**Hand-over after the visit to a builder of milling cells**

The customer sells ready-to-run cells to workshops that carve large foam pieces: stage sets, sculpture cores, boat and casting moulds. They want a floor-mounted, six-axis robot arm that carries a milling spindle. They expect to sell 200 a year.

What they need:
- 60 kg at the tool flange, spindle included, with its centre up to 100 mm ahead of the flange, held all day in any pose.
- 2.05 m reach, from the upright axis to the wrist centre.
- Half a turn each way about the foot, since blocks stand on both sides and the tool rack behind.
- 175 degrees a second on the three main joints, 250 or more on the wrist joints.
- Finished foam within 1 mm of the drawing.
- Nothing fixed to the floor outside a 1.4 m circle round the upright axis.
- No more than 650 kg, for the forklifts that their customers own.

What it must fit:
- Tool flange to ISO 9409-1-100-6-M8, because some users swap the spindle for a gripper.
- ISO 30 holders with ER32 collets, at 24,000 rpm.
- Their own control cabinet, which supplies 400 V drives, a spindle inverter and 24 V; and 6 bar shop air.

It works indoors in a closed cell, in fine foam dust, without coolant. The spindle's supply lines wear out first, and users must be able to change them without opening the arm. On loss of power every joint must hold. To ISO 10218-1, somebody must then be able to free one joint at a time, and never by accident.

Price matters, but it isn't the first thing: this is a middle-class machine, and downtime annoys their customers more.

The maker has machining, sheet-metal, welding, painting and assembly shops, and regular suppliers for castings, forgings, mouldings, extrusions, gears, printed parts, rubber, electronics and standard drive components.

**Design reasoning**

**What the load asks of each joint**

Foam cuts easily, so weight and acceleration size this arm. The worst pose is stretched out level. The load's centre then lies 0.900 + 0.976 + 0.235 = 2.11 m from the shoulder, and 60 × 9.81 × 2.11 = 1,240 N m. I estimate 1,900 to 2,300 N m for the arm itself, so axis 2 has to hold up to 3,540 N m. Axis 3 sees about 1,150 N m. At the wrist the load is 0.235 m out, so axes 4 and 5 hold 60 × 9.81 × 0.235 = 138 N m and a little of their own weight.

**An arm, not a gantry**

A gantry that covers 2.05 m all round spans more than 4 m, against a 1.4 m circle on the floor. So it is a jointed arm: shoulder 175 mm forward and 495 mm up, lower arm 900 mm, elbow offset 175 mm, forearm 960 mm. Stretched, that gives 175 + 900 + √(175² + 960²) = 2,051 mm.

The lower arm stands on one side only. A fork would need some 370 mm between its cheeks to take the elbow with its reducer and motor. The price is twist: the load hangs about 180 mm beside the lower arm, or 106 N m for 60 kg.

The spindle lies across the flange, its axis 132 mm out. In line, the same spindle from cowl to cutter tip would stand 549 mm ahead of its mount.

**Two motors for six joints**

One large servo (24 N m) drives axes 1 to 3, and one small servo (3.4 N m) axes 4 to 6. Three of each per arm makes 600 a year of each size, enough to build them ourselves round bought windings, brakes and resolvers.

- Axis 2: 24 × 179 × 0.85 = 3,650 N m rated, against 3,540. At 175 deg/s the motor turns at 5,220 rpm of its 5,500.
- Axis 3: the 121:1 reducer is rated at 1,500 N m, against 1,150.
- Axis 1 carries no weight, only inertia. Stretched and loaded, that is about 765 kg m² with the rotor, so 4,500 N m reach full speed in 765 × 3.05 / 4,500 = 0.5 s.
- Axis 4: 3.4 × 64.6 × 0.92 = 202 N m.
- Axis 5: 3.4 × 80.75 × 0.73 = 200 N m.
- Axis 6: the reducer's 105 N m is the limit. A load 100 mm to the side asks 59.

Axes 1, 2, 3, 5 and 6 use bought cycloidal reducers, whose own bearings carry the links; at axis 5 a ball bearing in the other cheek helps.

**A hollow forearm with little play**

The wrist's cables must run through axis 4. A motor in line with the tube would block them, so it sits above the tube's axis, inside the arm housing, and drives the tube through two spur stages. The tube runs in taper bearings 32018 and 32014, preloaded by a nut.

At full centre distance the last mesh would have 0.06 mm of play at 90 mm radius, or 2.3 arcminutes. Two eccentric bushes close the countershaft in until 0.016 mm is left. With the first mesh that is 0.9 arcminutes, or 0.11 mm at the cutter's tip, 416 mm from the wrist centre.

The tube is ductile iron for stiffness. At the front bearing it is 90 outside and 66 inside, and about 815 N m bend it there: 16 MPa.

**A wrist that stays narrow**

A motor along axis 5 would add 136 mm to one side. Instead it lies inside the end of the forearm tube, screwed to the root of the fork. A bevel pair, three spur gears in the thick cheek and a compact reducer bring its torque to the axis; the other cheek leads the cables through.

**Half a turn each way, and a real stop**

A fixed stop has width, and would cost part of the turn. So a lug under the frame swings a lever 16 degrees to either side before its polyurethane buffer meets the base. The buffer takes about 0.7 kJ. The stretched, loaded arm and its motor at full speed carry about 765 × 3.05² / 2 = 3,600 J; the lever is then meant to fold and be replaced, which is still to be tested.

**Two families of cables**

The arm's own harness, 27 mm thick, rises through the hollow axis 1. The spindle's power, signals and air could share that way, but then changing them would mean opening the base. They run outside, through a cable chain lying flat in a tray round the foot, then up the lower arm to a valve and terminal box at the elbow. A hose leads on to the spindle. A loose loop round the foot would lie in the chips and snag.

The tray costs travel: the lower arm would meet it, so the controller ends forward lean at 100 degrees, although the joint could go to 150. The hose limits axes 4 and 6 to half a turn each way while it is on.

**Iron for stiffness, aluminium at elbow and wrist**

At 200 a year, sand casting suits the eight hollow links and housings; die-casting tools wouldn't pay. It asks for draft, cores that can get out, and about 3 mm of stock on machined faces. Base, frame, lower arm and forearm tube are ductile iron. Arm housing, gear case, wrist fork and tilt housing are A356, because each kilogram at the elbow costs 9 N m at the shoulder.

Motor housings are sawn from an extruded profile; shields and covers are milled. Shafts are turned and ground, gears hobbed and case-hardened. Brackets, tray and box are laser-cut sheet. The cable hood and button guard are printed in nylon, which needs no tool.

**Holding, and letting go**

Every joint's motor has a spring-applied brake. At axis 2 it holds 30 × 179 = 5,370 N m. Six buttons on the base each release one brake, from a 24 V supply that the stop circuit doesn't cut. It has a socket of its own, so that after a power cut an outside 24 V source can feed it. They lie 6 mm deep in 18 mm wells, so a passing hand can't press them.

**Building and servicing it**

Motors are built first, with pinions pressed on while the back is open, so no press force goes through a bearing. Then come base and tray, frame with reducer 1, lower arm, elbow and forearm; the harness next, then the wrist, which is plugged in before its flange closes, and box, mast and spindle last. Oil plugs are reachable from outside. The wrist comes off the tube at its flange, with the cables unplugged behind motor 5.

**Check against the brief**

- 60 kg, all day: not shown at axis 2, where 3,650 N m against 3,540 leaves only 3% on an estimated arm weight. That moment must be worked out from the finished parts; if it comes out above 3,650, motor 2 must be stronger or the arm lighter. The other joints' torques are enough by calculation. Heat, gears and bearings are to be tested.
- Reach: met, 2,051 mm.
- Half a turn each way: met, with the stop 2 degrees beyond.
- Speeds: met, 175 deg/s on the main joints and 250, 250 and 360 at the wrist.
- 1 mm on foam: to be tested. Axis 4's play takes 0.11 mm of it. The other joints' play and the arm's bending must be added up first: one arcminute at axis 1 would be 0.6 mm at full reach.
- Floor circle: met, 1,220 mm across the tray.
- Mass: met by estimate, 505 kg; to be weighed.
- Flange, ISO 30, ER32, 24,000 rpm: met, with six M8 on a 100 mm circle and a spindle and holder bought to those figures.
- Cabinet and air: met by the inlets on base and tray; the link to the cabinet is to be tested.
- Dust: to be tested. Joints and boxes are sealed, but the spindle's fan breathes cell air through an open grille and needs regular cleaning; if that proves too frequent, the grille needs a filter.
- Supply lines changed from outside: met; they run outside the arm's castings, and only the elbow box is opened.
- Holding: met by calculation. Freeing one joint at a time: provided, to be tested to ISO 10218-1.
- Price: not costed; suppliers' prices for 200 a year are still to be asked.

Weak spots still open: axes 4, 5 and 6 have no hard stops, only the controller's limits, so an overrun can tear the cables inside axes 4 and 5, where stops must be drawn in; only the spindle's hose passes axis 6. Where it flexes, the harness bends to an estimated 95 mm radius and needs 94.5. That is too close for an estimate: its loops must be drawn wider, and its free lengths must be kept exactly at assembly.

design.py (build123d, millimetres) builds the pieces and their assembly, and ends with product, the parts list, where each made piece names the folder of its shop programs. Its other words: bodies: what moves as one, the first standing still; joins: how the copies of a body hold; joints: a tree, each at 0 in the pose drawn; stops: copies that meet at the end of a range; loops: pins that close a linkage; couples: gears, screws, belts and cables; followers: pushed along until they touch; cables: drawn only; order: each copy with the way it comes from, and how far; show: about six seconds of the product at work; stands: false if it is held, hung or bolted down; mounted: what a wall, door or bench holds; along: threaded on before the wire is fixed; pushed: stays until it is moved on; yearly: how many are made in a year; spec: the ratings, loads, sizes and flows of such a product; drives: what moves each axis; tools: tool points with their payload. Part 1 of 7:

FILE: design.py
"""Six-axis foam milling arm: 60 kg payload, 2.05 m reach, with spindle, elbow box and cable tray."""
import math
from bisect import bisect
from collections import defaultdict
from functools import cache
from itertools import accumulate
from typing import NamedTuple

from build123d import *


# ---- Axes
SHOULDER_X, SHOULDER_Z = 175, 495
LOWER_ARM = 900
ELBOW_OFFSET = 175
FOREARM = 960
WRIST = 135
POSE = (-24, 10, -2, 35, 26, 38)
RANGES = ((-180, 180), (-90, 150), (-180, 75), (-400, 400), (-125, 120), (-400, 400))
SPEEDS = (175, 175, 175, 250, 250, 360)
OVERRUN = 2  # from the end of a range to its stop
PAYLOAD = 60  # at the flange: the spindle and its mount take 25 kg of it

# ---- Shop sizes
DRAFT = 1.5
STOCK = 3
RING_FIT = 0.01  # k5, under a ball bearing's inner ring
CONE_FIT = 0.04  # n6, under a taper bearing's cone
PITCH = {3: 0.5, 4: 0.7, 5: 0.8, 6: 1, 8: 1.25, 10: 1.5, 12: 1.75, 16: 2}
CLEARANCE = {3: 3.4, 4: 4.5, 5: 5.5, 6: 6.6, 8: 9, 10: 11, 12: 13.5, 16: 18.5}
SPOT_FACE = {3: 6.5, 4: 9, 5: 10, 6: 11, 8: 15, 10: 19, 12: 22, 16: 34}
DRILL_POINT, JIG_POINT = 140, 118
FIXTURE_D = 9
GASKET_T, GASKET_GAP = 1, 0.8  # as cut, and under its cover


def piloted(d):
    """A spigot in a pilot of d: g6 where the pilot is bored, f7 above 100, where it is milled round."""
    return d - (0.04 if d <= 100 else 0.1)


def pressed(d):
    """A ground shaft under a hub with a ground bore of d: r5 to s5."""
    return d + round(0.015 + d / 1800, 2)


def seated(od):
    """An aluminium seat for a bearing's outer ring: N7 for the small ones, R7 for the large, which would come loose when warm."""
    return od - round(0.005 + od / 2100, 2)


# ---- Base
FOOT_X, FOOT_Y, FOOT_T = 227, 256, 26
BASE_R, BASE_WALL = 212, 14
DECK_UNDER, DECK_TOP = 114, 144
BASE_BACK, BACK_HALF, BACK_TOP, BACK_WALL, BACK_CORNER = -446, 150, 190, 11, 24
ANCHORS = [(x, s * y) for x, y in ((-150, 215), (0, 235), (150, 215)) for s in (1, -1)]
CABLE_TUBE_D, CABLE_TUBE_BORE = 70, 60
HARNESS_D, CONDUIT_D = 27, 28  # the harness's eight cables pack into 23.2, under a sheath of 1.5

# ---- Frame
FRAME_UNDER, TURNTABLE_R, FRAME_DECK = 225, 200, 312
MOTOR_1_Z = 320
RING_R, RING_RECESS_D, RING_FACE, RING_SEAT = 176, 316, -65, -25
MOTOR_2_Y = 40
NECK = [  # z, back, front, right, left, fullness
    (232, 40, 185, -70, 70, 2.5), (262, 45, 280, -118, 118, 3), (295, 52, 303, -98, 104, 3.2),
    (340, 58, 309, -66, 78, 3.5), (400, 62, 314, -52, 50, 3.5), (470, 70, 316, -40, 34, 3.5)]

# ---- Lower arm
ARM_PARTING, ARM_WALL = -168, 10
ARM = [  # z, half width, outer face, inner face, bevel
    (-70, 121, -255, -140, 44), (30, 121, -255, -140, 44), (130, 112, -253, -134, 44), (240, 104, -249, -120, 42), (340, 100, -244, -119, 40),
    (500, 97, -232, -130, 36), (640, 97, -220, -144, 31), (760, 101, -209, -151, 27), (890, 106, -199, -155, 22)]
HUB_R, HUB_RIM, HUB_POCKET_R, HUB_BOSS_R, HUB_FLOOR, HUB_TOP = 124, -216, 108, 66, -172, 32
HEAD_R, HEAD_RIM, HEAD_FLOOR, HEAD_COVER_D = 110, -204, -196, 186
ARM_SLOT = (200, 470, 22)  # from, to, half width
ARM_WINDOW = (66, 128, 54)
ARM_BOSSES = [(s * 52, z) for z in (212, 500) for s in (1, -1)]
CLAMP_Z, CLAMP_SPAN = (158, 752), 76
DAMPER_Z, DAMPER_HALF = 305, 104  # the second over the pads

# ---- Arm housing and gear case
BELLY_R, BELLY_WALL, BELLY_SEAT, BELLY_END = 136, 11, -90, 112
MOTOR_3_Y = -30
HOUSING_BACK, HOUSING_FRONT, HOUSING_SIDE, HOUSING_WALL = -130, 135, -103, 8
HOUSING = [  # x, bottom, top, half width, bevel
    (-140, 72, 294, 92, 30), (-60, 40, 312, 97, 34), (40, 30, 325, 100, 38), (125, 30, 329, 102, 40)]
PLATE_FRONT, CHAMBER_END, CASE_SEAT, CASE_FRONT = 180, 222, 232, 280
CASE_HALF = [(60, -120, 20), (115, -58, 20), (115, 112, 20), (70, 157, 20)]  # y, z from axis 4, corner radius
CASE_SCREWS = [(s * y, z) for y, z in ((97, 100), (102, 35), (100, -42), (45, -104)) for s in (1, -1)]
CASE_DOWELS = [(-103, -4), (103, 68)]
HOOD_FRONT, HOOD_HALF, HOOD_Z = 262, 52, (-10, 52)
# The stops of axis 3: an ear of the bearing plate has one buffer under it and one behind it, and each lands flat on the lower arm.
# A buffer takes the forearm's 340 J in 14 mm, which is 6 degrees, and all metal then still clears by 4
EAR_Y, EAR_Z, EAR_STEP = -192, (106, 182), 6
ELBOW_BUFFER, BUFFER_Y, REAR_BUFFER_Z = (45, 40, 30), -170, 153

# ---- Forearm and wrist
TUBE = [(293, 95, 7), (322, 74.5, 70), (415, 62.5, 1500), (570, 55.5, 4000), (735, 55.5, 0)]  # x, radius, blend
TUBE_WALL, TUBE_BORE = 7, 50
WRIST_JOINT, TUBE_FLANGE_T = -200, 30
WRIST_PILOT_D, WRIST_PILOT_H, TUBE_MOUTH_D = 116, 4, 108
WRIST_SCREWS = [(s * y, t * z) for y, z in ((76, 20), (70, 42)) for s in (1, -1) for t in (1, -1)]
LONG_WRIST_SCREWS = [(y, z) for y, z in WRIST_SCREWS if y < 0 < z]  # their tips stand in the fork's pocket
SHORT_WRIST_SCREWS = [p for p in WRIST_SCREWS if p not in LONG_WRIST_SCREWS]
WRIST_DOWEL = (76, 0)
CHEEK_R, FORK_GAP, THROAT = 90, 57, -109
NEAR_FACE, FAR_FACE, GEAR_FLOOR = -92, 106, 86
TILT_R, TILT_HALF, TILT_BACK, TILT_FRONT = 72, 54, -91, 96
FLANGE_D, FLANGE_PCD, FLANGE_RECESS_D = 125, 100, 63  # ISO 9409-1-100-6-M8


def polar(radius, angles):
    return [(radius * math.cos(math.radians(a)), radius * math.sin(math.radians(a))) for a in angles]


def ring(pcd, count, start=0.0):
    return polar(pcd / 2, [start + 360 * k / count for k in range(count)])


def four(u, v):
    return [(u, v), (-u, v), (-u, -v), (u, -v)]


class ORing(NamedTuple):
    bore: float
    cord: float

    @property
    def name(self):
        return f"O-ring {self.bore}x{self.cord}"

    @property
    def groove(self):
        """Width and depth: the cord is squeezed by a quarter, and fills three quarters of it."""
        return {2: (3, 1.5), 3: (4, 2.3)}[self.cord]


class Reducer(NamedTuple):
    """A bought cycloidal reducer with its own output seal: z = 0 is the case's mounting face, the output looks to +z."""
    ratio: int
    flange_d: float
    flange_t: float
    pilot_d: float
    pilot_h: float
    body_d: float
    height: float
    out_d: float
    input_d: float
    case_m: int
    case_screws: list
    case_dowel: list
    out_m: int
    out_screws: list
    out_dowel: list
    wall: float  # of the input side
    grams: tuple  # case, carrier, disc, input

    @property
    def length(self):
        return self.pilot_h + self.height


# Reducers 1 and 5 share the oil of their gears
REDUCER_1 = Reducer(37, 330, 25, 260, 28, 270, 85, 236, 96, 12, ring(300, 12, 15), [(150, 0)], 12, ring(200, 12, 15), [(100, 0)], 10, (15500, 18000, 2900, 2400))
REDUCER_2 = Reducer(179, 300, 25, 244, 20, 244, 112, 200, 44, 12, ring(274, 16, 11.25), [(137, 0)],
                    12, polar(87, [-20, 0, 20, *range(90, 271, 18)]), [(45, 0)], 10, (20000, 17500, 2800, 1300))
REDUCER_3 = Reducer(121, 236, 20, 184, 34, 184, 57, 150, 44, 10, ring(210, 16, 11.25), [(105, 0)], 10, ring(120, 12, 15), [(60, 0)], 8, (8600, 6300, 1000, 700))
REDUCER_5 = Reducer(17, 150, 10, 116, 8, 120, 30, 96, 20, 6, ring(135, 8, 22.5), [(0, 67.5)], 6, ring(76, 8, 22.5), [(0, 38)], 5, (1600, 1150, 130, 110))
REDUCER_6 = Reducer(59, 128, 10, 98, 36, 102, 25, 90, 22, 6, polar(57, [s + a for s in (0, 180) for a in (-45, -15, 15, 45)]), [(57, 0)],
                    6, ring(78, 6, 15), polar(39, [45]), 12, (1400, 1650, 190, 100))
REDUCER_1_RING, CABLE_TUBE_RING, DRAIN_RING, BUSH_RING = ORing(266, 3), ORing(69, 3), ORing(10, 2), ORing(45, 2)
OUTPUT_RECESS = 4  # how deep a reducer's output sits in the link that it turns


class Bearing(NamedTuple):
    name: str
    bore: float
    od: float
    width: float


B6001, B6002, B6302 = Bearing("6001", 12, 28, 8), Bearing("6002", 15, 32, 9), Bearing("6302", 15, 42, 13)
B6205, B6206, B6814 = Bearing("6205", 25, 52, 15), Bearing("6206", 30, 62, 16), Bearing("6814", 70, 90, 10)
B32014, B32018 = Bearing("32014", 70, 110, 25), Bearing("32018", 90, 140, 32)
HK1012, RNA4901 = Bearing("HK1012", 10, 14, 12), Bearing("RNA4901", 16, 24, 13)


class Motor(NamedTuple):
    """A servo motor: z = 0 is the mounting face, the shaft looks to +z."""
    name: str
    square: float
    flat: float
    panel: tuple  # width, depth of the recess along each side
    corner_d: float
    pilot: tuple  # diameter, height
    mount: float
    mount_m: int
    tie: tuple
    tie_m: int
    lengths: tuple  # front shield, housing, rear shield, cover
    stator: tuple  # outside, bore, stack, end winding
    rotor_bore: float
    shaft: tuple  # diameter, length, centre thread, its depth, interference under a pinion
    key: tuple  # width, height, length
    front: Bearing
    rear: Bearing
    seal: tuple
    o_ring: ORing
    wave: tuple  # outside, inside, thickness and fitted height of the rear bearing's wave washer
    brake: tuple  # outside, length, bore, screw circle, screw
    brake_key: tuple
    resolver: tuple  # outside, length, bore
    cavity_d: float
    newton_metres: float
    amps: tuple  # rated, peak
    tie_length: float
    brake_screw: float
    leads: tuple  # diameters of its power cable, its resolver cable and one phase
    grams: tuple  # stator, rotor, brake, brake disc, resolver stator, resolver rotor

    @property
    def ends(self):
        """Where front shield, housing, rear shield and cover end."""
        return [-z for z in accumulate(self.lengths)]

    @property
    def stack(self):
        middle = sum(self.ends[:2]) / 2
        return middle - self.stator[2] / 2, middle + self.stator[2] / 2

    @property
    def bearings(self):
        """The inner faces of the rear and the front bearing."""
        return self.ends[1] + self.pilot[1], self.ends[0] - self.pilot[1]

    @property
    def brake_face(self):
        return self.ends[2] - self.pilot[1] / 2

    @property
    def resolver_face(self):
        return self.brake_face - self.brake[1]

    @property
    def nose_d(self):
        """Ground, with a centre thread DIN 332 D."""
        return self.shaft[0] + self.shaft[4]

    @property
    def keys(self):
        """Key, shaft radius and middle of the drive key and the brake's key."""
        return [(self.key, self.nose_d / 2, self.shaft[1] - self.key[2] / 2 - 2),
                (self.brake_key, pressed(self.brake[2]) / 2, self.brake_face - self.brake_key[2] / 2 - 3)]


LARGE = Motor("Large motor", 148, 102, (70, 3), 202, (110, 4), 62, 10, (66, 42), 5, (20, 152, 14, 60), (136, 95, 120, 10), 38, (28, 50, 10, 22, 0.03), (8, 7, 32),
              B6206, B6205, (30, 47, 7), ORing(115, 3), (51.6, 43.5, 0.6, 2.4), (100, 34, 20, 88, 5), (6, 6, 20), (52, 16, 12),
              124, 24, (21, 42), 220, 50, (14, 7, 3.4), (6450, 5050, 1500, 300, 280, 60))
SMALL = Motor("Small motor", 76, 48, (22, 1.5), 96, (50, 3), 30, 5, (33, 17), 3, (12, 78, 8, 38), (68, 48, 60, 5), 18, (12, 22, 4, 12, 0.01), (4, 4, 12),
              B6002, B6001, (15, 26, 7), ORing(54, 2), (27.6, 23, 0.3, 1.4), (50, 20, 10, 43, 3), (3, 3, 10), (36, 9, 8),
              62, 3.4, (3, 9), 120, 30, (6, 4.5, 1.4), (800, 670, 220, 45, 70, 20))


class Gear(NamedTuple):
    module: float
    teeth: int
    width: float
    shift: float = 0.0
    thinned: float = 0.06  # each tooth, for backlash

    @property
    def r(self):
        return self.module * self.teeth / 2

    @property
    def tip(self):
        return self.r + self.module * (1 + self.shift)

    @property
    def root(self):
        return self.tip - 2.25 * self.module


# Gears
PRESSURE_ANGLE = 20
PINION_1, CENTRE_GEAR = Gear(2, 25, 24), Gear(2, 90, 20)
# The flanks of axis 4's gears are finished after hardening
PINION_4, FIRST_WHEEL = Gear(1, 14, 12, 0.3, 0.02), Gear(1, 98, 11, -0.3, 0.02)
COUNTER_PINION, TUBE_WHEEL = Gear(1.5, 13, 28, 0.35, 0.03), Gear(1.5, 120, 26, -0.35, 0.03)
BEVEL_PINION, BEVEL_WHEEL = Gear(1.5, 15, 8), Gear(1.5, 30, 8)
CROSS_PINION, IDLER, TILT_WHEEL = Gear(1.5, 32, 11), Gear(1.5, 44, 11), Gear(1.5, 76, 10)
MOTOR_1_X = -(PINION_1.r + CENTRE_GEAR.r)
COUNTER_ANGLE, MOTOR_4_ANGLE = 110, 4  # in the y-z plane: from axis 4 to the countershaft, and on to the motor
# Two eccentric bushes carry the countershaft and are turned until the last mesh has 0.016 of play: with the first mesh, 0.9 arcminutes at the forearm
BUSH_THROW, MESH_CLOSED = 0.3, 0.06
COUNTER_AT = polar(COUNTER_PINION.r + TUBE_WHEEL.r - MESH_CLOSED, [COUNTER_ANGLE])[0]
BUSH_AT = tuple(a + b for a, b in zip(COUNTER_AT, polar(BUSH_THROW, [COUNTER_ANGLE + 90])[0]))
MOTOR_4_AT = tuple(a + b for a, b in zip(COUNTER_AT, polar(PINION_4.r + FIRST_WHEEL.r, [MOTOR_4_ANGLE])[0]))
IDLER_X = -(TILT_WHEEL.r + IDLER.r)
CROSS_X = IDLER_X - IDLER.r - CROSS_PINION.r


# ======================================================================== Sketches and bodies
def outline(corners):
    """A flat face through corners (u, v) or (u, v, radius)."""
    points, edges, ends = [Vector(c[0], c[1]) for c in corners], [], []
    for k, (corner, p) in enumerate(zip(corners, points)):
        back, on = (points[k - 1] - p).normalized(), (points[(k + 1) % len(points)] - p).normalized()
        radius, half = corner[2] if len(corner) > 2 else 0, math.radians(back.get_angle(on)) / 2
        reach = radius / math.tan(half)
        ends.append((p + back * reach, p + (back + on).normalized() * (radius / math.sin(half) - radius) if radius else None, p + on * reach))
    for (start, middle, end), following in zip(ends, ends[1:] + ends[:1]):
        if middle is not None:
            edges.append(Edge.make_three_point_arc(start, middle, end))
        if (following[0] - end).length > 1e-6:
            edges.append(Edge.make_line(end, following[0]))
    face = Face(Wire(edges))
    return face if face.normal_at().Z > 0 else -face


def rectangle(u0, u1, v0, v1, radius=0):
    return [(u0, v0, radius), (u1, v0, radius), (u1, v1, radius), (u0, v1, radius)]


def centred(at, size, radius=0):
    return rectangle(at[0] - size[0] / 2, at[0] + size[0] / 2, at[1] - size[1] / 2, at[1] + size[1] / 2, radius)


def mirrored(half):
    """A whole outline from its half at positive u."""
    return [*half, *[(-c[0], *c[1:]) for c in reversed(half)]]


def turned(profile, at=Plane.XY):
    """A body of revolution about the z axis of at, from corners (radius, z)."""
    with BuildPart() as part:
        revolve(Plane.XZ * outline(profile), Axis.Z)
    return at * part.solid()


def tube_of(inside_d, outside_d, z0, z1, at=Plane.XY):
    return turned(rectangle(inside_d / 2, outside_d / 2, z0, z1), at)


def prism(corners, z0, z1, at=Plane.XY):
    with BuildPart() as part:
        extrude(Plane.XY.offset(z0) * outline(corners), z1 - z0)
    return at * part.solid()


def inset(corners, by):
    """The outline moved in by a distance; corner radii stay."""
    points, moved = [Vector(c[0], c[1]) for c in corners], []
    inward = math.copysign(1, sum(a.cross(b).Z for a, b in zip(points, points[1:] + points[:1])))
    for k, (corner, p) in enumerate(zip(corners, points)):
        a, b = [Vector(0, 0, inward).cross(way.normalized()) for way in (p - points[k - 1], points[(k + 1) % len(points)] - p)]
        q = p + (a + b) * (by / (1 + a.dot(b)))
        moved.append((q.X, q.Y, *corner[2:]))
    return moved


def stacked(levels, at=Plane.XY):
    """A ruled body through outlines at heights: [(z, corners), ...]."""
    return at * Solid.make_loft([Pos(0, 0, z) * outline(corners).outer_wire() for z, corners in levels], ruled=True)


def tapered(corners, z0, z1, at=Plane.XY, parting=0.0, draft=DRAFT):
    """A prism with draft, widest at the parting."""
    heights = sorted({z0, z1, min(max(parting, min(z0, z1)), max(z0, z1))})
    nearest = min(abs(z - parting) for z in heights)
    return stacked([(z, inset(corners, (abs(z - parting) - nearest) * math.tan(math.radians(draft)))) for z in heights], at)


def read_off(rows, at, column):
    """A column of a table of sections, between two of its rows."""
    a, b = next((a, b) for a, b in zip(rows, rows[1:]) if at <= b[0])
    return a[column] + (b[column] - a[column]) * (at - a[0]) / (b[0] - a[0])


def oval(x, y0, y1, z0, z1, n, mid=0.0):
    """A full oval across X: n is 2 for an ellipse and 6 for nearly a rectangle; both halves lean in from mid, the parting."""
    y, half, edges = (y0 + y1) / 2, (y1 - y0) / 2, []
    for high in (z1 - mid, z0 - mid):
        lean = math.tan(math.radians(2 * DRAFT)) * abs(high)
        turns = [k * math.pi / 400 for k in range(401)]
        rise = [abs(math.sin(t)) ** (2 / n) if 0 < k < 400 else 0 for k, t in enumerate(turns)]
        fine = [Vector(x, y + (half - lean * r) * math.copysign(abs(math.cos(t)) ** (2 / n), math.cos(t)), mid + high * r) for t, r in zip(turns, rise)]
        run = [0, *accumulate((b - a).length for a, b in zip(fine, fine[1:]))]
        spots = [(bisect(run, s := run[-1] * k / 12) - 1, s) for k in range(1, 12)]
        points = [fine[0], *(fine[i] + (fine[i + 1] - fine[i]) * ((s - run[i]) / (run[i + 1] - run[i])) for i, s in spots), fine[-1]]
        ways = [Vector(0, -lean, way * high).normalized() * (run[-1] / 12) for way in (1, -1)]
        edges.append(Edge.make_spline(points, ways, parameters=list(range(13)), scale=False))
    return Wire(edges)


def across(x, corners):
    return Plane.YZ.offset(x) * outline(corners).outer_wire()


def flowing(rows, section, at=Plane.XY, count=12):
    """A smooth loft along X. The rows are laid out at even steps on curves that never overshoot them."""
    steps = [math.hypot(b[0] - a[0], max(abs(v - u) for u, v in zip(a[1:], b[1:]))) for a, b in zip(rows, rows[1:])]
    rates = [[(v - u) / h for u, v in zip(a, b)] for a, b, h in zip(rows, rows[1:], steps)]
    slopes = [rates[0], *([2 * p * q / (p + q) if p * q > 0 else 0 for p, q in zip(a, b)] for a, b in zip(rates, rates[1:])), rates[-1]]
    wires = []
    for i in range(count):
        s, k = i * sum(steps) / (count - 1), 0
        while k < len(steps) - 1 and s > steps[k]:
            s, k = s - steps[k], k + 1
        t, h = s / steps[k], steps[k]
        wires.append(section(*[(1 + 2 * t) * (1 - t) ** 2 * a + t * (1 - t) ** 2 * h * p + t * t * (3 - 2 * t) * b + t * t * (t - 1) * h * q
                               for a, b, p, q in zip(rows[k], rows[k + 1], slopes[k], slopes[k + 1])]))
    return at * Solid.make_loft(wires)


# Working planes. The first coordinate of each is u, the second v.
def top_at(z, x=0.0, y=0.0):
    return Plane((x, y, z), (1, 0, 0), (0, 0, 1))  # u = x, v = y


def right_at(y, x=0.0, z=0.0):
    return Plane((x, y, z), (0, 0, 1), (0, -1, 0))  # u = z, v = -x


def left_at(y, x=0.0, z=0.0):
    return Plane((x, y, z), (0, 0, 1), (0, 1, 0))  # u = z, v = x


def front_at(x, y=0.0, z=0.0):
    return Plane((x, y, z), (0, 1, 0), (1, 0, 0))  # u = y, v = z


def back_at(x, y=0.0, z=0.0):
    return Plane((x, y, z), (0, 1, 0), (-1, 0, 0))  # u = y, v = -z


def facing_back(plane, offset=0.0):
    """The face that lies against plane: u stays, v turns round."""
    return Plane(plane.origin + plane.z_dir * offset, plane.x_dir, -plane.z_dir)


def turned_over(points):
    return [(p[0], -p[1], *p[2:]) for p in points]


def whole(half):
    """An outline from its half at positive v."""
    return [*turned_over(half), *half[::-1]]


def radial(radius, angle, z):
    """On a round face about the z axis, looking outward."""
    return Plane((*polar(radius, [angle])[0], z), (0, 0, 1), (*polar(1, [angle])[0], 0))


SIDE_VIEW = Plane.XZ  # u = x, v = z, heights toward -y
UPRIGHT = Plane((0, 0, 0), (0, 0, 1), (0, 1, 0))  # lofts along z, parted across y
CENTRE = [(0, 0)]


# ======================================================================== Machined features: z points out of the metal
def repeated(cutter, points):
    return [Pos(u, v) * cutter for u, v in points]


def drill_tip(d, z, angle=DRILL_POINT):
    return [(d / 2, z), (0, z - d / 2 / math.tan(math.radians(angle / 2)))]


class Facing(NamedTuple):
    """A flat face at top, inside a circle (a diameter) or a rectangle (u0, u1, v0, v1)."""
    note: str
    size: float | tuple
    top: float = 0
    stock: float = 7
    hole_d: float = 0

    def cutters(self):
        if isinstance(self.size, tuple):
            return [prism(rectangle(*self.size), self.top, self.top + self.stock)]
        return [tube_of(0, self.size, self.top, self.top + self.stock)]


class Seat(NamedTuple):
    """A flat-bottomed bore with a lead-in; cored is the hole that is there before."""
    note: str
    d: float
    depth: float
    points: list = CENTRE
    top: float = 0
    cored: float = 0
    lead: float = 0.8
    fit: bool = True

    def cutters(self):
        r, top = self.d / 2, self.top
        mouth = [(r + self.lead, top), (r, top - self.lead)] if self.lead else [(r, top)]
        return repeated(turned([(0, top), *mouth, (r, top - self.depth), (0, top - self.depth)]), self.points)


class Spigot(NamedTuple):
    """A round pilot that is left standing, with a lead-in, out to a circle of outside_d."""
    note: str
    d: float
    height: float
    outside_d: float
    top: float = 0
    lead: float = 0.6

    def cutters(self):
        r, top = self.d / 2, self.top
        return [turned([(r - self.lead, top), (r, top - self.lead), (r, top - self.height), (self.outside_d / 2, top - self.height), (self.outside_d / 2, top)])]


class Groove(NamedTuple):
    """A groove in a face, for an O-ring that hugs its inner wall."""
    note: str
    seal: ORing
    top: float = 0

    def cutters(self):
        width, depth = self.seal.groove
        return [tube_of(self.seal.bore, self.seal.bore + 2 * width, self.top - depth, self.top)]


class Pocket(NamedTuple):
    note: str
    corners: list
    depth: float
    top: float = 0

    def cutters(self):
        return [prism(self.corners, self.top - self.depth, self.top)]


class SpotFace(NamedTuple):
    """A flat seat for a screw's head at level, cut down from height above it."""
    note: str
    d: float
    points: list
    level: float
    height: float = 6

    def cutters(self):
        return repeated(tube_of(0, self.d, self.level, self.level + self.height), self.points)


class Drilled(NamedTuple):
    note: str
    d: float
    points: list
    depth: float
    top: float = 0
    tip: float = DRILL_POINT

    def cutters(self):
        return repeated(turned([(0, self.top), (self.d / 2, self.top), *drill_tip(self.d, self.top - self.depth, self.tip)]), self.points)


class Tapped(NamedTuple):
    note: str
    m: int
    points: list
    depth: float
    top: float = 0
    fine: float = 0

    @property
    def pitch(self):
        return self.fine or PITCH[self.m]

    @property
    def core_d(self):
        return round(self.m - self.pitch + 0.001, 1)

    @property
    def drilled(self):
        return self.depth + 3 * self.pitch

    def cutters(self):
        end = self.top - self.depth
        steps = [(0, self.top), (self.m / 2, self.top), (self.m / 2, end), (self.core_d / 2, end)]
        return repeated(turned([*steps, *drill_tip(self.core_d, self.top - self.drilled)]), self.points)


class Reamed(NamedTuple):
    note: str
    d: float
    points: list
    depth: float
    top: float = 0
    lead: float = 0.4
    tip: float = DRILL_POINT

    @property
    def core_d(self):
        return self.d - 0.2

    @property
    def drilled(self):
        return self.depth + 0.5

    def cutters(self):
        r, end = self.d / 2, self.top - self.depth
        steps = [(0, self.top), (r + self.lead, self.top), (r, self.top - self.lead), (r, end), (self.core_d / 2, end)]
        return repeated(turned([*steps, *drill_tip(self.core_d, self.top - self.drilled, self.tip)]), self.points)


class Side(NamedTuple):
    """The features that are cut from one direction."""
    name: str
    plane: Plane
    features: list


def machine(sides):
    """Cuts the features out of the part that is being built."""
    for side in sides:
        add([side.plane * cutter for feature in side.features for cutter in feature.cutters()], mode=Mode.SUBTRACT, clean=False)


def fixture_holes(plane, points, depth, d=FIXTURE_D):
    """Holes right through, by which a casting is screwed down for milling"""
    return Side("fixture", plane, [Drilled("fixture holes", d, points, depth)])


def zero_mark(plane):
    """One of the two spots that stand side by side when an axis is at zero, and tell the motor's turn"""
    return Side("zero mark", plane, [Drilled("zero mark", 3, CENTRE, 2.5, 1, JIG_POINT)])


def dowel_d(m):
    """The dowel that goes with a joint's screws."""
    return min(m, 10) if m != 6 else 5


def dowel_long(d):
    return 3 * d if d > 5 else 14


def case_seat(reducer, depth):
    """Pilot bore, screw ring and dowel for a reducer's case."""
    return [Seat("reducer pilot H7", reducer.pilot_d, reducer.pilot_h + 2, cored=reducer.pilot_d - 4 * STOCK),
            Tapped("reducer screws", reducer.case_m, reducer.case_screws, depth),
            Reamed("reducer dowel", dowel_d(reducer.case_m), reducer.case_dowel, 1.5 * dowel_d(reducer.case_m))]


def output_seat(reducer, through, recess=OUTPUT_RECESS, cored=0):
    """Recess, screw holes and dowel for a reducer's output."""
    return [Seat("output pilot H7", reducer.out_d, recess, cored=cored),
            Drilled("output screws", CLEARANCE[reducer.out_m], turned_over(reducer.out_screws), through, -recess),
            Reamed("output dowel", dowel_d(reducer.out_m), turned_over(reducer.out_dowel), 1.5 * dowel_d(reducer.out_m), -recess)]


def ring_relief(bearing, points, floor):
    """Keeps the floor of a blind seat off the inner ring."""
    return Seat("relief", bearing.od - 6, 1.5, points, floor, lead=0, fit=False)


def motor_seat(motor, at=(0, 0), top=0.0, cored=0):
    """Pilot bore and four threads for a motor."""
    return [Seat("motor pilot H7", motor.pilot[0], motor.pilot[1] + 2, [at], top, cored),
            Tapped("motor screws", motor.mount_m, [(at[0] + u, at[1] + v) for u, v in four(motor.mount, motor.mount)], 2 * motor.mount_m, top)]


class Casting(NamedTuple):
    """The outer body with its machining stock, and the cores that hollow it, which run out into their prints."""
    outer: Part
    cores: list


# ======================================================================== Turned, toothed and bent shapes
class Round(NamedTuple):
    """A turned piece along z: its outside and its bore as corners (radius, z), z rising."""
    outside: list
    inside: list = []

    def section(self):
        axis = [(0, self.outside[0][1]), (0, self.outside[-1][1])]
        return Plane.XZ * outline([*self.outside, *reversed(self.inside or axis)])


def steps(start, *runs, lead=0.5, way=-1):
    """The corners of a stepped shaft from its runs (diameter, end); each edge that stands out gets a lead-in."""
    corners, diameters = [], [None, *(d for d, _ in runs), None]
    for (d, end), before, after in zip(runs, diameters, diameters[2:]):
        first, last = [(lead if other is None else min(lead, round(max(way * (other - d), 0) / 6, 1))) * (d > 0) for other in (before, after)]
        corners += [(d / 2 + way * first, start)] * (first > 0) + [(d / 2, start + first), (d / 2, end - last)] + [(d / 2 + way * last, end)] * (last > 0)
        start = end
    return corners


def bore(start, *runs, lead=0.5):
    """The same for a bore; a run of diameter 0 is solid."""
    return steps(start, *runs, lead=lead, way=1)


def disc(d, z0, z1, points=CENTRE):
    return repeated(tube_of(0, d, z0, z1), points)


def rod(d, z0, z1, at=Plane.XY, lead=1.0):
    return turned([(0, z0), *steps(z0, (d, z1), lead=lead), (0, z1)], at)


def hexagon(across_flats):
    return ring(across_flats / math.cos(math.radians(30)), 6)


def flank(gear, count=5):
    """Radius and half the angle that a tooth takes there, from the root to just past the tip."""
    def involute(angle):
        return math.tan(angle) - angle

    pressure = math.radians(PRESSURE_ANGLE)
    base = gear.r * math.cos(pressure)
    half = (math.pi / 2 + 2 * gear.shift * math.tan(pressure)) / gear.teeth - gear.thinned / 2 / gear.r + involute(pressure)
    start = max(base, gear.root)
    radii = [start + (gear.tip + 0.1 * gear.module - start) * (k / (count - 1)) ** 1.5 for k in range(count)]
    return [(gear.root, half)] * (start > gear.root) + [(r, half - involute(math.acos(base / r))) for r in radii]


def tooth_gaps(gear, z0, z1):
    """What the hob takes from a blank; a tooth is left on +x."""
    side, edges, pitch = flank(gear), [], 2 * math.pi / gear.teeth
    foot = len(side) - 5
    for k in range(gear.teeth):
        up, down, following = [[Vector(r * math.cos(n * pitch + s * a), r * math.sin(n * pitch + s * a), z0) for r, a in side] for n, s in ((k, -1), (k, 1), (k + 1, -1))]
        edges += [Edge.make_line(*up[:2])] * foot + [Edge.make_spline(up[foot:]), Edge.make_line(up[-1], down[-1]), Edge.make_spline(down[foot:][::-1])]
        edges += [Edge.make_line(down[1], down[0])] * foot + [Edge.make_line(down[0], following[0])]
    rim = Wire.make_circle(gear.tip + gear.module, top_at(z0))
    return Solid.extrude(Face(rim, [Wire(edges)]), (0, 0, z1 - z0))


def meshing(gear, spin, other, toward):
    """How far the other gear is turned so that a gap of it takes a tooth of this one."""
    return (toward + 180 + (180 - gear.teeth * (spin - toward)) / other.teeth) % (360 / other.teeth)


def hub_depth(key, d):
    """From the axis to the floor of a hub's keyway, DIN 6885."""
    return round(d / 2 + 0.4 * key[1] + 0.3, 1)


def hub_keyway(key, d, z0, z1):
    return prism(rectangle(0, hub_depth(key, d), -key[0] / 2, key[0] / 2), z0, z1)


class Strip(NamedTuple):
    """A bent strip. Its path is the underside in the x-z plane; holes are (leg, along, across, diameter)."""
    thickness: float
    radius: float
    width: float
    path: list
    holes: list

    def leg(self, k):
        start, end = [Vector(x, 0, z) for x, z in self.path[k:k + 2]]
        way = (end - start).normalized()
        return Plane(start, way, way.cross(Vector(0, 1, 0)))

    @property
    def angles(self):
        legs = [self.leg(k) for k in range(len(self.path) - 1)]
        return [math.degrees(math.atan2(b.x_dir.dot(a.z_dir), b.x_dir.dot(a.x_dir))) for a, b in zip(legs, legs[1:])]

    def section(self):
        t, under, over = self.thickness, [], []
        for k, ((x, z), angle) in enumerate(zip(self.path, [0, *self.angles, 0])):
            before, after = self.leg(max(k - 1, 0)).z_dir, self.leg(min(k, len(self.path) - 2)).z_dir
            shift = (before + after) * (t / (1 + before.dot(after)))
            under.append((x, z, (self.radius + t * (angle > 0)) * (angle != 0)))
            over.append((x + shift.X, z + shift.Z, (self.radius + t * (angle < 0)) * (angle != 0)))
        return Plane.XZ * outline(under + over[::-1])

    def places(self, leg):
        """On the upper face, at each hole of a leg."""
        return [Location(self.leg(k)) * Pos(along, across, self.thickness) for k, along, across, _ in self.holes if k == leg]


def make_bent(strip):
    with BuildPart() as piece:
        extrude(strip.section(), strip.width / 2, both=True)
        add([strip.leg(k) * disc(d, -0.5, strip.thickness + 0.5, [(along, across)])[0] for k, along, across, d in strip.holes], mode=Mode.SUBTRACT)
    return piece.part


class Plate(NamedTuple):
    """A flat piece from z = 0 up: holes are (diameter, points), windows are outlines."""
    thickness: float
    edge: list | float  # corners, or a diameter
    holes: list
    windows: list = []

    def face(self):
        with BuildSketch() as sketch:
            add(outline(self.edge)) if isinstance(self.edge, list) else Circle(self.edge / 2)
            for d, points in self.holes:
                with Locations(*points):
                    Circle(d / 2, mode=Mode.SUBTRACT)
            for window in self.windows:
                add(outline(window), mode=Mode.SUBTRACT)
        return sketch.face()


def make_flat(plate):
    with BuildPart() as piece:
        extrude(plate.face(), plate.thickness, (0, 0, 1))
    return piece.part


def make_turned(shape, sides=()):
    with BuildPart() as piece:
        revolve(shape.section(), Axis.Z)
        machine(sides)
    return piece.part

# ======================================================================== Base
BACK_PLATE = rectangle(-BACK_HALF + 6, BACK_HALF - 6, 8, BACK_TOP - 4, 22)
BACK_SCREWS = [(y, z) for y in (-124, 0, 124) for z in (20, BACK_TOP - 16)]
BACK_OPENING = rectangle(-BACK_HALF + 32, BACK_HALF - 32, 30, BACK_TOP - 26, 14)
TUBE_PILOT_D, TUBE_SCREWS = 76, ring(96, 4, 45)
TRAY_ARM_ANGLES, TRAY_ARM_SCREWS = (45, 135, 225, 315), (156, 180)
OUTPUT_1 = FRAME_UNDER - REDUCER_1.height
DECK_FIXTURE = fixture_holes(top_at(DECK_TOP + STOCK), ring(270, 12, 0), 38)
FOOT_FIXTURE = fixture_holes(top_at(FOOT_T), four(195, 170) + four(80, 236), FOOT_T + 5)
PLUG_M, PLUG_PITCH = 10, 1
DRAIN_R, DRAIN_ANGLE, DRAIN_Z, DRAIN_MOUTH_R, DRAIN_D = 80, -84, 127, 204, 8  # the oil of axis 1 leaves through the reducer's carrier and the deck
DRAIN_AT, DRAIN_MOUTH = polar(DRAIN_R, [DRAIN_ANGLE]), radial(DRAIN_MOUTH_R, DRAIN_ANGLE, DRAIN_Z)
BASE_EARTH_AT, ZERO_1 = (-140, 60), 105
# The stop of axis 1: a lug that is cast on the frame swings a lever to either side, so that the axis keeps a whole turn, until the buffer on that flank meets
# the wall of its pocket. The buffer takes 0.7 kJ; in a harder crash the lever, the weakest piece, folds at some 80 kN and is then replaced
STOP_LUG, STOP_LUG_Z = whole([(214, 21, 20), (171, 24, 6)]), (174, 256)
STOP_TOP, PIVOT_D, PIVOT_DEEP = 214, 30, 36
LEVER_X, LEVER_Z, LEVER_T, LEVER_SWING = -356, 174, 39.5, 16
LEVER_HUB, LEVER_HALF, LEVER_NECK, LEVER_TIP = 26, 22, 134, (185, 9)
LEVER_FLANK = [(-LEVER_HUB, LEVER_HUB, 25), (26, LEVER_HUB, 40), (42, LEVER_HALF, 40), (LEVER_NECK, LEVER_HALF, 20), (*LEVER_TIP, 8)]
LEVER_OUTLINE = whole(LEVER_FLANK)
STOP_BUFFER, STOP_BUFFER_X = (80, 36, 40), 88
STOP_BUFFER_SEATS = [left_at(LEVER_HALF, STOP_BUFFER_X, LEVER_T / 2), right_at(-LEVER_HALF, STOP_BUFFER_X, LEVER_T / 2)]
LEVER_SIDES = [Side("top", top_at(LEVER_T), [Seat("pivot", PIVOT_D, LEVER_T + 1)]), *[Side("flanks", seat, [Tapped("buffer", 8, CENTRE, 15)]) for seat in STOP_BUFFER_SEATS]]
PIVOT_SEAT_D = PIVOT_D + 0.04  # s6
STOP_PIVOT = Round(steps(-PIVOT_DEEP, (PIVOT_SEAT_D, 0), (PIVOT_D - 0.1, LEVER_T - 0.5), lead=1))


def swung(x, y):
    """Where a point of the lever lies on the base at the end of its swing."""
    p = Vector(x, y).rotate(Axis.Z, LEVER_SWING)
    return LEVER_X + p.X, p.Y


STOP_WALL, STOP_FLOOR, STOP_FRONT, STOP_REACH = 28, LEVER_Z - 3, -240, LEVER_HALF + STOP_BUFFER[2]
STOP_POCKET = [(LEVER_X - LEVER_HUB - 4, 20, 10), (LEVER_X - 6, LEVER_HUB + 10, 10), (*swung(34, STOP_REACH), 10), (*swung(170, STOP_REACH), 10)]  # one half; open toward the axis
STOP_BOSS = [(LEVER_X - LEVER_HUB - 18, 36, 12), (*swung(24, STOP_REACH + STOP_WALL), 20), (STOP_FRONT, swung(142, STOP_REACH + STOP_WALL)[1], 10)]
STOP_FACE = (STOP_BOSS[0][0] - 2, STOP_FRONT + 2, -STOP_BOSS[-1][1] - 2, STOP_BOSS[-1][1] + 2)
STOP_COVER = Plate(2, inset(whole(STOP_BOSS), 4), [(CLEARANCE[5], whole([swung(x, STOP_REACH + STOP_WALL / 2) for x in (84, 122)]))])
BASE_SIDES = [
    DECK_FIXTURE, FOOT_FIXTURE,
    Side("underside", facing_back(Plane.XY), [
        Facing("foot", 620, stock=STOCK + 0.5, hole_d=384),
        Facing("box floor", (BASE_BACK - 8, -262, -BACK_HALF - 3, BACK_HALF + 3), stock=STOCK + 0.5),
        Seat("cable tube flange", 116, 5, top=-DECK_UNDER + 5, cored=60, lead=0, fit=False),
        Seat("cable tube pilot H7", TUBE_PILOT_D, 35, top=-DECK_UNDER, cored=60),
        Seat("guide sleeves H7", 25, 12, ANCHORS[2:4]),
        SpotFace("reducer screw heads", SPOT_FACE[12] + 3, REDUCER_1.out_screws, -DECK_UNDER),
        SpotFace("earth point", 16, turned_over([BASE_EARTH_AT]), -DECK_UNDER),
        Tapped("earth screw", 5, turned_over([BASE_EARTH_AT]), 14, -DECK_UNDER),
        Drilled("anchor bolts M16", CLEARANCE[16], ANCHORS, FOOT_T + 2),
        Tapped("cable tube screws", 6, TUBE_SCREWS, 14, -DECK_UNDER)]),
    Side("top", top_at(DECK_TOP), [
        Facing("deck", 2 * BASE_R - 22, stock=STOCK + 0.5, hole_d=60),
        *output_seat(REDUCER_1, OUTPUT_1 - DECK_UNDER + 1, cored=60),
        SpotFace("anchor washers", SPOT_FACE[16], ANCHORS, FOOT_T - 2 - DECK_TOP),
        Seat("O-ring seat", DRAIN_RING.bore + 2 * DRAIN_RING.cord + 0.4, DRAIN_RING.groove[1], DRAIN_AT, -OUTPUT_RECESS, lead=0, fit=False),
        Drilled("drain", DRAIN_D, DRAIN_AT, OUTPUT_1 - DRAIN_Z + 2, -OUTPUT_RECESS, JIG_POINT),
        Tapped("tray arms", 8, [p for r in TRAY_ARM_SCREWS for p in polar(r, TRAY_ARM_ANGLES)], 18)]),
    Side("top", top_at(STOP_TOP), [
        Facing("stop boss", STOP_FACE, stock=STOCK + 0.5),
        SpotFace("lever's hub", 2 * LEVER_HUB, [(LEVER_X, 0)], LEVER_Z - STOP_TOP, STOCK + 1),
        Seat("stop pivot H7", PIVOT_D, PIVOT_DEEP, [(LEVER_X, 0)], LEVER_Z - STOP_TOP),
        Tapped("stop cover", 5, STOP_COVER.holes[0][1], 11)]),
    zero_mark(top_at(DECK_TOP, *polar(REDUCER_1.body_d / 2 + 8, [ZERO_1])[0])),
    Side("drain", DRAIN_MOUTH, [Drilled("drain", PLUG_M - PLUG_PITCH, CENTRE, DRAIN_MOUTH_R - DRAIN_R, tip=JIG_POINT), Tapped("drain plug", PLUG_M, CENTRE, 14, fine=PLUG_PITCH)]),
    Side("back", back_at(BASE_BACK), [
        Facing("connector face", (-BACK_HALF - 5, BACK_HALF + 5, -BACK_TOP - 5, 5), stock=9),
        Tapped("connector plate", 6, turned_over(BACK_SCREWS), 12)])]


@cache
def base_casting():
    foot = mirrored([(175, -FOOT_Y, 30), (FOOT_X, -170, 60), (FOOT_X, 170, 60), (175, FOOT_Y, 30)])

    def box_section(x, half, top, bottom, radius):
        return across(x, [(-half, bottom), (half, bottom), (half - 5, top, radius), (-half + 5, top, radius)])

    box = [(BASE_BACK - 12, BACK_HALF, BACK_TOP), (-340, BACK_HALF, BACK_TOP), (-290, BACK_HALF, BACK_TOP - 6), (-215, BACK_HALF - 4, 134), (-110, BACK_HALF - 10, 130)]
    with BuildPart() as outer:
        add(flowing([(*row, -STOCK, BACK_CORNER) for row in box], box_section))
        add(tapered(rectangle(BASE_BACK - 5.5, 0, -300, 300), -STOCK, 200, parting=-STOCK, draft=1.05), mode=Mode.INTERSECT)
        add(tapered(foot, -STOCK, FOOT_T, parting=-STOCK, draft=3))
        add(turned([(0, -STOCK), (BASE_R + 3, -STOCK), (BASE_R + 1, 40), (BASE_R - 12, DECK_TOP + STOCK, 10), (0, DECK_TOP + STOCK)]))
        add(tapered(inset(whole(STOP_BOSS), -2), 136, STOP_TOP + STOCK, parting=136))
        add(tapered(whole(STOP_POCKET), STOP_FLOOR, STOP_TOP + 10, parting=STOP_FLOOR, draft=-1.1), mode=Mode.SUBTRACT)
        add(turned([(0, STOP_FLOOR - 2), (LEVER_HUB - 1, STOP_FLOOR - 2), (LEVER_HUB - 2, LEVER_Z + STOCK), (0, LEVER_Z + STOCK)], top_at(0, LEVER_X)))  # the lever's hub rests on it
    inside = BASE_R - BASE_WALL
    with BuildPart() as core:
        add(flowing([(x - 6, half - BACK_WALL, top - BACK_WALL, 9, BACK_CORNER - BACK_WALL) for x, half, top in [(BASE_BACK + 28, *box[0][1:]), *box[1:-1], (-130, *box[-1][1:])]], box_section))
        add(turned([(0, -40), (inside - 3, -40), (inside, -STOCK), (inside - 10, DECK_UNDER - STOCK, 14), (32, DECK_UNDER - STOCK, 6), (30, DECK_TOP + 30), (0, DECK_TOP + 30)]))
        add(prism(BACK_OPENING, BASE_BACK - 30, BASE_BACK + 30, Plane.YZ))
        add(prism(inset(whole(STOP_BOSS), 2), STOP_FLOOR - BASE_WALL, STOP_TOP), mode=Mode.SUBTRACT)
        add(turned([(0, LEVER_Z - PIVOT_DEEP - 8), (LEVER_HUB, LEVER_Z - PIVOT_DEEP - 8, 6), (LEVER_HUB + 4, LEVER_Z), (0, LEVER_Z)], top_at(0, LEVER_X)), mode=Mode.SUBTRACT)
    return Casting(outer.part, [core.part])


def make_base():
    with BuildPart() as base:
        add(base_casting().outer)
        add(base_casting().cores, mode=Mode.SUBTRACT)
        machine(BASE_SIDES)
    return base.part


def make_stop_lever():
    with BuildPart() as lever:
        extrude(outline(LEVER_OUTLINE), LEVER_T)
        machine(LEVER_SIDES)
    return lever.part


# ======================================================================== Frame
SEAT_1 = facing_back(top_at(FRAME_UNDER))
SEAT_2 = right_at(RING_SEAT, SHOULDER_X, SHOULDER_Z)
TUBE_SEAL = (CABLE_TUBE_D, 90, 10)

FRAME_WALL, MOTOR_FACE_R, DRAIN_SLOT = 14, 112, (250, 264, 280, 316)
DRIVER_Z, DRIVER_X = 292, -85
DRIVER_SCREWS = [(DRIVER_X, 120), (DRIVER_X, 146)]
FRAME_PLUGS = [(-24, -88), (-46, -98)]  # the first lets the air out; a funnel or a dipstick passes beside the centre gear under the second
GEAR_ROOF, SEAL_TOP, THROAT_D = 298, 309, 74
ENTRY_SCREWS, ENTRY_FOOT = [(-20, s * 50) for s in (1, -1)], 315
# The stops of axis 2: a post for the lower arm's rear damper, and a lug with a damper of its own under the ring
DAMPER_Y, DAMPER = -160, (58, 58, 12)
POST_AT, POST_FOOT, POST_TOP, POST_D, POST_SPIGOT = (-110, -141), 260, 368, 56, (20, 26)
POST_SEAT_D = POST_SPIGOT[0] + 0.05  # u6
STOP_POST = Round(steps(POST_FOOT - POST_SPIGOT[1], (POST_SEAT_D, POST_FOOT), (POST_D, POST_TOP), lead=1))
FRONT_STOP = Plane(Pos(SHOULDER_X, 0, SHOULDER_Z) * Rot(0, RANGES[1][1] + OVERRUN, 0) * Location(back_at(118, DAMPER_Y, 211)))
FRONT_LUG, FRONT_LUG_Y = [(104, 214), (198, 214), (157, 291, 6), (104, 291, 10)], -192
FRONT_PAD = (-40, DAMPER[1] / 2 + 2, -48, 48)
# The fixed end of the cables' loop about axis 2: a clamp on the turntable's shoulder for the harness, and two clips on its rim for the spindle's lines
HARNESS_RISE, HARNESS_BEND, HARNESS_TOP, HARNESS_SLOPE = (7, 14), 84, 370, 24  # it arches out of the cable tube and down, under the lower arm's sweep
HARNESS_SEAT = Plane(Pos(HARNESS_RISE[0], -184, 277) * Rot(HARNESS_SLOPE, 0, 0))
HARNESS_CLAMP, HARNESS_CLAMP_SCREWS = (59, 30, 38), [(s * 20, 0) for s in (1, -1)]
CLIP_ANGLES, CLIP_Z = (188, 250), 234
RIM_CLIPS = [radial(TURNTABLE_R, angle, CLIP_Z) for angle in CLIP_ANGLES]
TURNTABLE_FIXTURE = fixture_holes(top_at(275), polar(186, (62, 90, 140, -140, -115, -62)), 60)
DISC_FIXTURE = fixture_holes(left_at(MOTOR_2_Y + 20, SHOULDER_X, SHOULDER_Z), four(LARGE.mount, LARGE.mount), 48, 8.5)
RING_FIXTURE = fixture_holes(left_at(MOTOR_2_Y + 20, SHOULDER_X, SHOULDER_Z), polar(137, [s * 22.5 * k for k in range(1, 7) for s in (1, -1)]), 92)  # push rods go through them to ease the reducer out
FRAME_SIDES = [
    TURNTABLE_FIXTURE, DISC_FIXTURE, RING_FIXTURE,
    Side("underside", SEAT_1, [
        Facing("reducer face", REDUCER_1.flange_d + 6, stock=7, hole_d=230),
        *case_seat(REDUCER_1, 24),
        Seat("lip seal H8", TUBE_SEAL[1], SEAL_TOP - GEAR_ROOF + 1, top=FRAME_UNDER - GEAR_ROOF + 1, cored=70, lead=1.5)]),
    Side("top", top_at(MOTOR_1_Z), [
        Pocket("motor face", rectangle(MOTOR_1_X - 86, MOTOR_1_X + 86, -86, 86, 12), 6, 6),
        *motor_seat(LARGE, (MOTOR_1_X, 0)),
        Seat("pinion room", 64, 14, [(MOTOR_1_X, 0)], -6, lead=0, fit=False),
        Pocket("chain driver pad", rectangle(DRIVER_X - 28, DRIVER_X + 28, 102, 172, 10), 26, DRIVER_Z - MOTOR_1_Z + 26),
        Tapped("chain driver", 8, DRIVER_SCREWS, 16, DRIVER_Z - MOTOR_1_Z),
        SpotFace("oil plugs", 19, FRAME_PLUGS, FRAME_DECK - MOTOR_1_Z, 14),
        Drilled("dipstick way", PLUG_M - PLUG_PITCH, FRAME_PLUGS[1:], 30, FRAME_DECK - MOTOR_1_Z),
        Tapped("oil plugs", PLUG_M, FRAME_PLUGS, 17, FRAME_DECK - MOTOR_1_Z, PLUG_PITCH),
        SpotFace("cable entry", 15, ENTRY_SCREWS, ENTRY_FOOT - MOTOR_1_Z, 8),
        Tapped("cable entry", 5, ENTRY_SCREWS, 10, ENTRY_FOOT - MOTOR_1_Z),
        Seat("stop post's foot", POST_D + 2, 32, [POST_AT], POST_FOOT - MOTOR_1_Z + 32, lead=0, fit=False),
        Seat("stop post H7", POST_SPIGOT[0], POST_SPIGOT[1] + 1, [POST_AT], POST_FOOT - MOTOR_1_Z)]),
    Side("front stop", FRONT_STOP, [
        Pocket("damper pad", rectangle(*FRONT_PAD), 9, 9),
        Tapped("damper", 8, CENTRE, 15)]),
    *[Side("cable clips", seat, [Tapped("cable clip", 6, CENTRE, 13)]) for seat in RIM_CLIPS],
    Side("cable clips", HARNESS_SEAT, [Tapped("harness clamp", 6, HARNESS_CLAMP_SCREWS, 15)]),
    Side("right", SEAT_2, [
        Facing("reducer face", REDUCER_2.flange_d + 6, stock=4, hole_d=230),
        *case_seat(REDUCER_2, 23)]),
    Side("left", left_at(MOTOR_2_Y, SHOULDER_X, SHOULDER_Z), [
        Facing("motor face", 2 * MOTOR_FACE_R, stock=18, hole_d=56),
        *motor_seat(LARGE, cored=60)])]


@cache
def frame_casting():
    axis_2, wall = left_at(0, SHOULDER_X, SHOULDER_Z), FRAME_WALL
    with BuildPart() as outer:
        add(turned([(0, 205), (TURNTABLE_R, 205), (TURNTABLE_R, 258, 8), (165, 274, 40), (118, 322), (0, 322)]))
        add(tapered(FRONT_LUG, -10, -FRONT_LUG_Y, SIDE_VIEW, draft=1.1))
        add(tapered(rectangle(-260, 260, FRAME_UNDER - 6.5, FRAME_DECK + 5), -220, 220, SIDE_VIEW, draft=1.1), mode=Mode.INTERSECT)
        pad = flowing([(z, MOTOR_1_X - back, MOTOR_1_X + 82, -half, half, n) for z, back, half, n in ((240, 60, 60, 3), (275, 80, 80, 5), (300, 83, 82, 8), (335, 83, 82, 8))], oval, UPRIGHT, 8)
        add(pad & tapered(rectangle(-260, 260, 200, MOTOR_1_Z + 5), -220, 220, SIDE_VIEW))
        add(flowing(NECK, oval, UPRIGHT))
        add(prism(STOP_LUG, STOP_LUG_Z[0] - 1, STOP_LUG_Z[1]) & tapered(rectangle(STOP_LUG[1][0] + 0.1, STOP_LUG[0][0] - 0.1, STOP_LUG_Z[0], STOP_LUG_Z[1] + 2), -30, 30, SIDE_VIEW, draft=1.1))
        high, low = [HARNESS_SEAT.from_local_coords((0, s * (HARNESS_CLAMP[1] / 2 + 2))) for s in (1, -1)]
        add(stacked([(-y, rectangle(high.X - half, high.X + half, bottom, top, 2)) for y, half, bottom, top in
                     ((high.Y + 36, 36, 236, high.Z + 2), (high.Y, 34.5, 238, high.Z), (low.Y, 33, 248, low.Z))], SIDE_VIEW))  # pad for the harness clamp
        add(tapered(rectangle(DRIVER_X - 20, DRIVER_X + 20, 240, DRIVER_Z + 5, 5), -162, -60, SIDE_VIEW))  # lug for the chain driver
        add(turned([(0, RING_FACE), (RING_R - 2, RING_FACE, 4), (RING_R, 0), (146, 30, 30), (114, MOTOR_2_Y + STOCK), (0, MOTOR_2_Y + STOCK)], axis_2))
        recess = RING_RECESS_D / 2
        add(turned([(0, -130), (recess + 2, -130), (recess - 1, RING_SEAT - STOCK, 3), (0, RING_SEAT - STOCK)], axis_2), mode=Mode.SUBTRACT)
    pilot, floor = REDUCER_2.pilot_d / 2 - STOCK, MOTOR_2_Y - 21
    oil_room = turned([(0, -80), (pilot, -78), (pilot, 2, 6), (104, floor, 6), (33, floor, 3), (33, 80), (0, 82)], axis_2)
    pilot, shoulder = REDUCER_1.pilot_d / 2 - STOCK, FRAME_UNDER + REDUCER_1.pilot_h + 6
    with BuildPart() as gear_room:
        add(turned([(0, 180), (pilot, 182), (pilot, shoulder + 8, 10), (100, GEAR_ROOF, 8), (THROAT_D / 2, GEAR_ROOF, 3), (THROAT_D / 2, 350), (0, 352)]))
        add(prism(rectangle(MOTOR_1_X - 62, MOTOR_1_X + 50, -48, 48, 30), 261, GEAR_ROOF + 4))
    with BuildPart() as hollow:
        add(flowing([(z, back + wall, front - wall - 3, right + wall + 4, left - wall - 4, n) for z, back, front, right, left, n in [(266, *NECK[1][1:]), *NECK[2:4], (364, *NECK[3][1:4], 68, 3.5)]], oval, UPRIGHT, 8))
        add(turned([(0, 200), (pilot + wall, 200), (pilot + wall, 274), (108, FRAME_DECK + 3), (0, FRAME_DECK + 3)]), mode=Mode.SUBTRACT)
        add(turned([(0, -130), (RING_R - 3, -130), (RING_R - 3, -11, 8), (154, -11), (152, 14, 8), (0, 60)], axis_2), mode=Mode.SUBTRACT)
        add(prism(rectangle(160, 240, 282, 322, 16), -150, -30, SIDE_VIEW))  # core print
        add(prism(rectangle(*DRAIN_SLOT, 6.5), 30, 130, SIDE_VIEW))
    return Casting(outer.part, [gear_room.part, oil_room, hollow.part])


def make_frame():
    with BuildPart() as frame:
        add(frame_casting().outer)
        add(frame_casting().cores, mode=Mode.SUBTRACT)
        machine(FRAME_SIDES)
    return frame.part


# ======================================================================== Lower arm
def arm_size(z, column):
    return read_off(ARM, z, column)


OUTPUT_2 = RING_SEAT - REDUCER_2.height
OUTPUT_3 = BELLY_SEAT - REDUCER_3.height
HEAD_SEAT = -180
HEAD_COVER_SCREWS = ring(170, 3, 60)
CLAMP_Y = [round(arm_size(z, 2)) - 1 for z in CLAMP_Z]
CLAMP_SCREWS = [(0, s * CLAMP_SPAN / 2) for s in (1, -1)]
BOSS_Y = {z: round(arm_size(z, 2)) - 5 for _, z in ARM_BOSSES}
DAMPER_PADS = [front_at(DAMPER_HALF, DAMPER_Y, DAMPER_Z), back_at(-DAMPER_HALF, DAMPER_Y, DAMPER_Z)]
BUFFER_SEATS = [back_at(HOUSING_FRONT + EAR_STEP, BUFFER_Y, REAR_BUFFER_Z), Plane(((HOUSING_FRONT + PLATE_FRONT) / 2, BUFFER_Y, EAR_Z[0]), (0, 1, 0), (0, 0, -1))]  # in the elbow's frame
LANDS = [Pos(0, 0, LOWER_ARM) * Rot(0, end + way * OVERRUN, 0) * Location(seat.offset(ELBOW_BUFFER[2])) for seat, end, way in zip(BUFFER_SEATS, RANGES[2], (-1, 1))]
LAND_HALF, LAND_DEEP, LAND_Y = 27, 34, (-190, -153)
BOSS_FIXTURE = fixture_holes(right_at(-262), [(z, x) for x, z in ARM_BOSSES], 146, 6.8)
CLAMP_FIXTURE = fixture_holes(right_at(-230, 0, CLAMP_Z[1]), CLAMP_SCREWS, 90, 5)
ARM_SIDES = [
    BOSS_FIXTURE, CLAMP_FIXTURE,
    zero_mark(back_at(1 - HUB_R, OUTPUT_2 - 4)), zero_mark(top_at(LOWER_ARM + HEAD_R, 0, ARM_PARTING + 6)),
    Side("inner face", left_at(OUTPUT_2 + OUTPUT_RECESS), [
        Facing("hub face", 2 * HUB_R + 4, stock=5),
        *output_seat(REDUCER_2, OUTPUT_2 - HUB_FLOOR + 1)]),
    Side("inner face", left_at(OUTPUT_3 + OUTPUT_RECESS, 0, LOWER_ARM), [
        Facing("head face", 190, stock=5),
        *output_seat(REDUCER_3, OUTPUT_3 - HEAD_SEAT + 1)]),
    Side("outer face", right_at(0), [
        SpotFace("hub screw heads", SPOT_FACE[12] + 3, REDUCER_2.out_screws, -HUB_FLOOR),
        Drilled("drain", FIXTURE_D, [(12 - HUB_BOSS_R, 0)], 19, 1 - ARM[0][2], JIG_POINT),
        *[Tapped("spare threads", 8, [(z, x) for x, at in ARM_BOSSES if at == z], 11, -y) for z, y in BOSS_Y.items()]]),
    *[Side("outer face", right_at(y, 0, z), [SpotFace("clamp pads", 26, CLAMP_SCREWS, 0), Tapped("cable clamp", 6, CLAMP_SCREWS, 12)]) for z, y in zip(CLAMP_Z, CLAMP_Y)],
    Side("outer face", right_at(HEAD_FLOOR, 0, LOWER_ARM), [
        Facing("cover seat", HEAD_COVER_D + 4, stock=14, hole_d=130),
        SpotFace("head screw heads", SPOT_FACE[10], REDUCER_3.out_screws, HEAD_FLOOR - HEAD_SEAT),
        Tapped("head cover", 5, HEAD_COVER_SCREWS, 11)]),
    *[Side(name, pad, [Pocket("damper pad", centred(CENTRE[0], (DAMPER[1] + 24, DAMPER[0] + 8), 2), 6, 6), Tapped("damper", 8, CENTRE, 15)])
      for name, pad in zip(("front", "back"), DAMPER_PADS)]]


def arm_section(z, half, outer, inner, bevel, radius=13):
    """The lower arm's section: a flat outer face between two wide bevels, and round inner corners."""
    lean, shoulder = math.tan(math.radians(DRAFT + 0.5)), outer + 0.8 * bevel
    return across(z, mirrored([(half - bevel, outer, 1.6 * radius), (half - lean * (ARM_PARTING - shoulder), shoulder, 0.9 * radius),
                               (half, ARM_PARTING), (half - lean * (inner - ARM_PARTING), inner, 0.85 * radius)]))
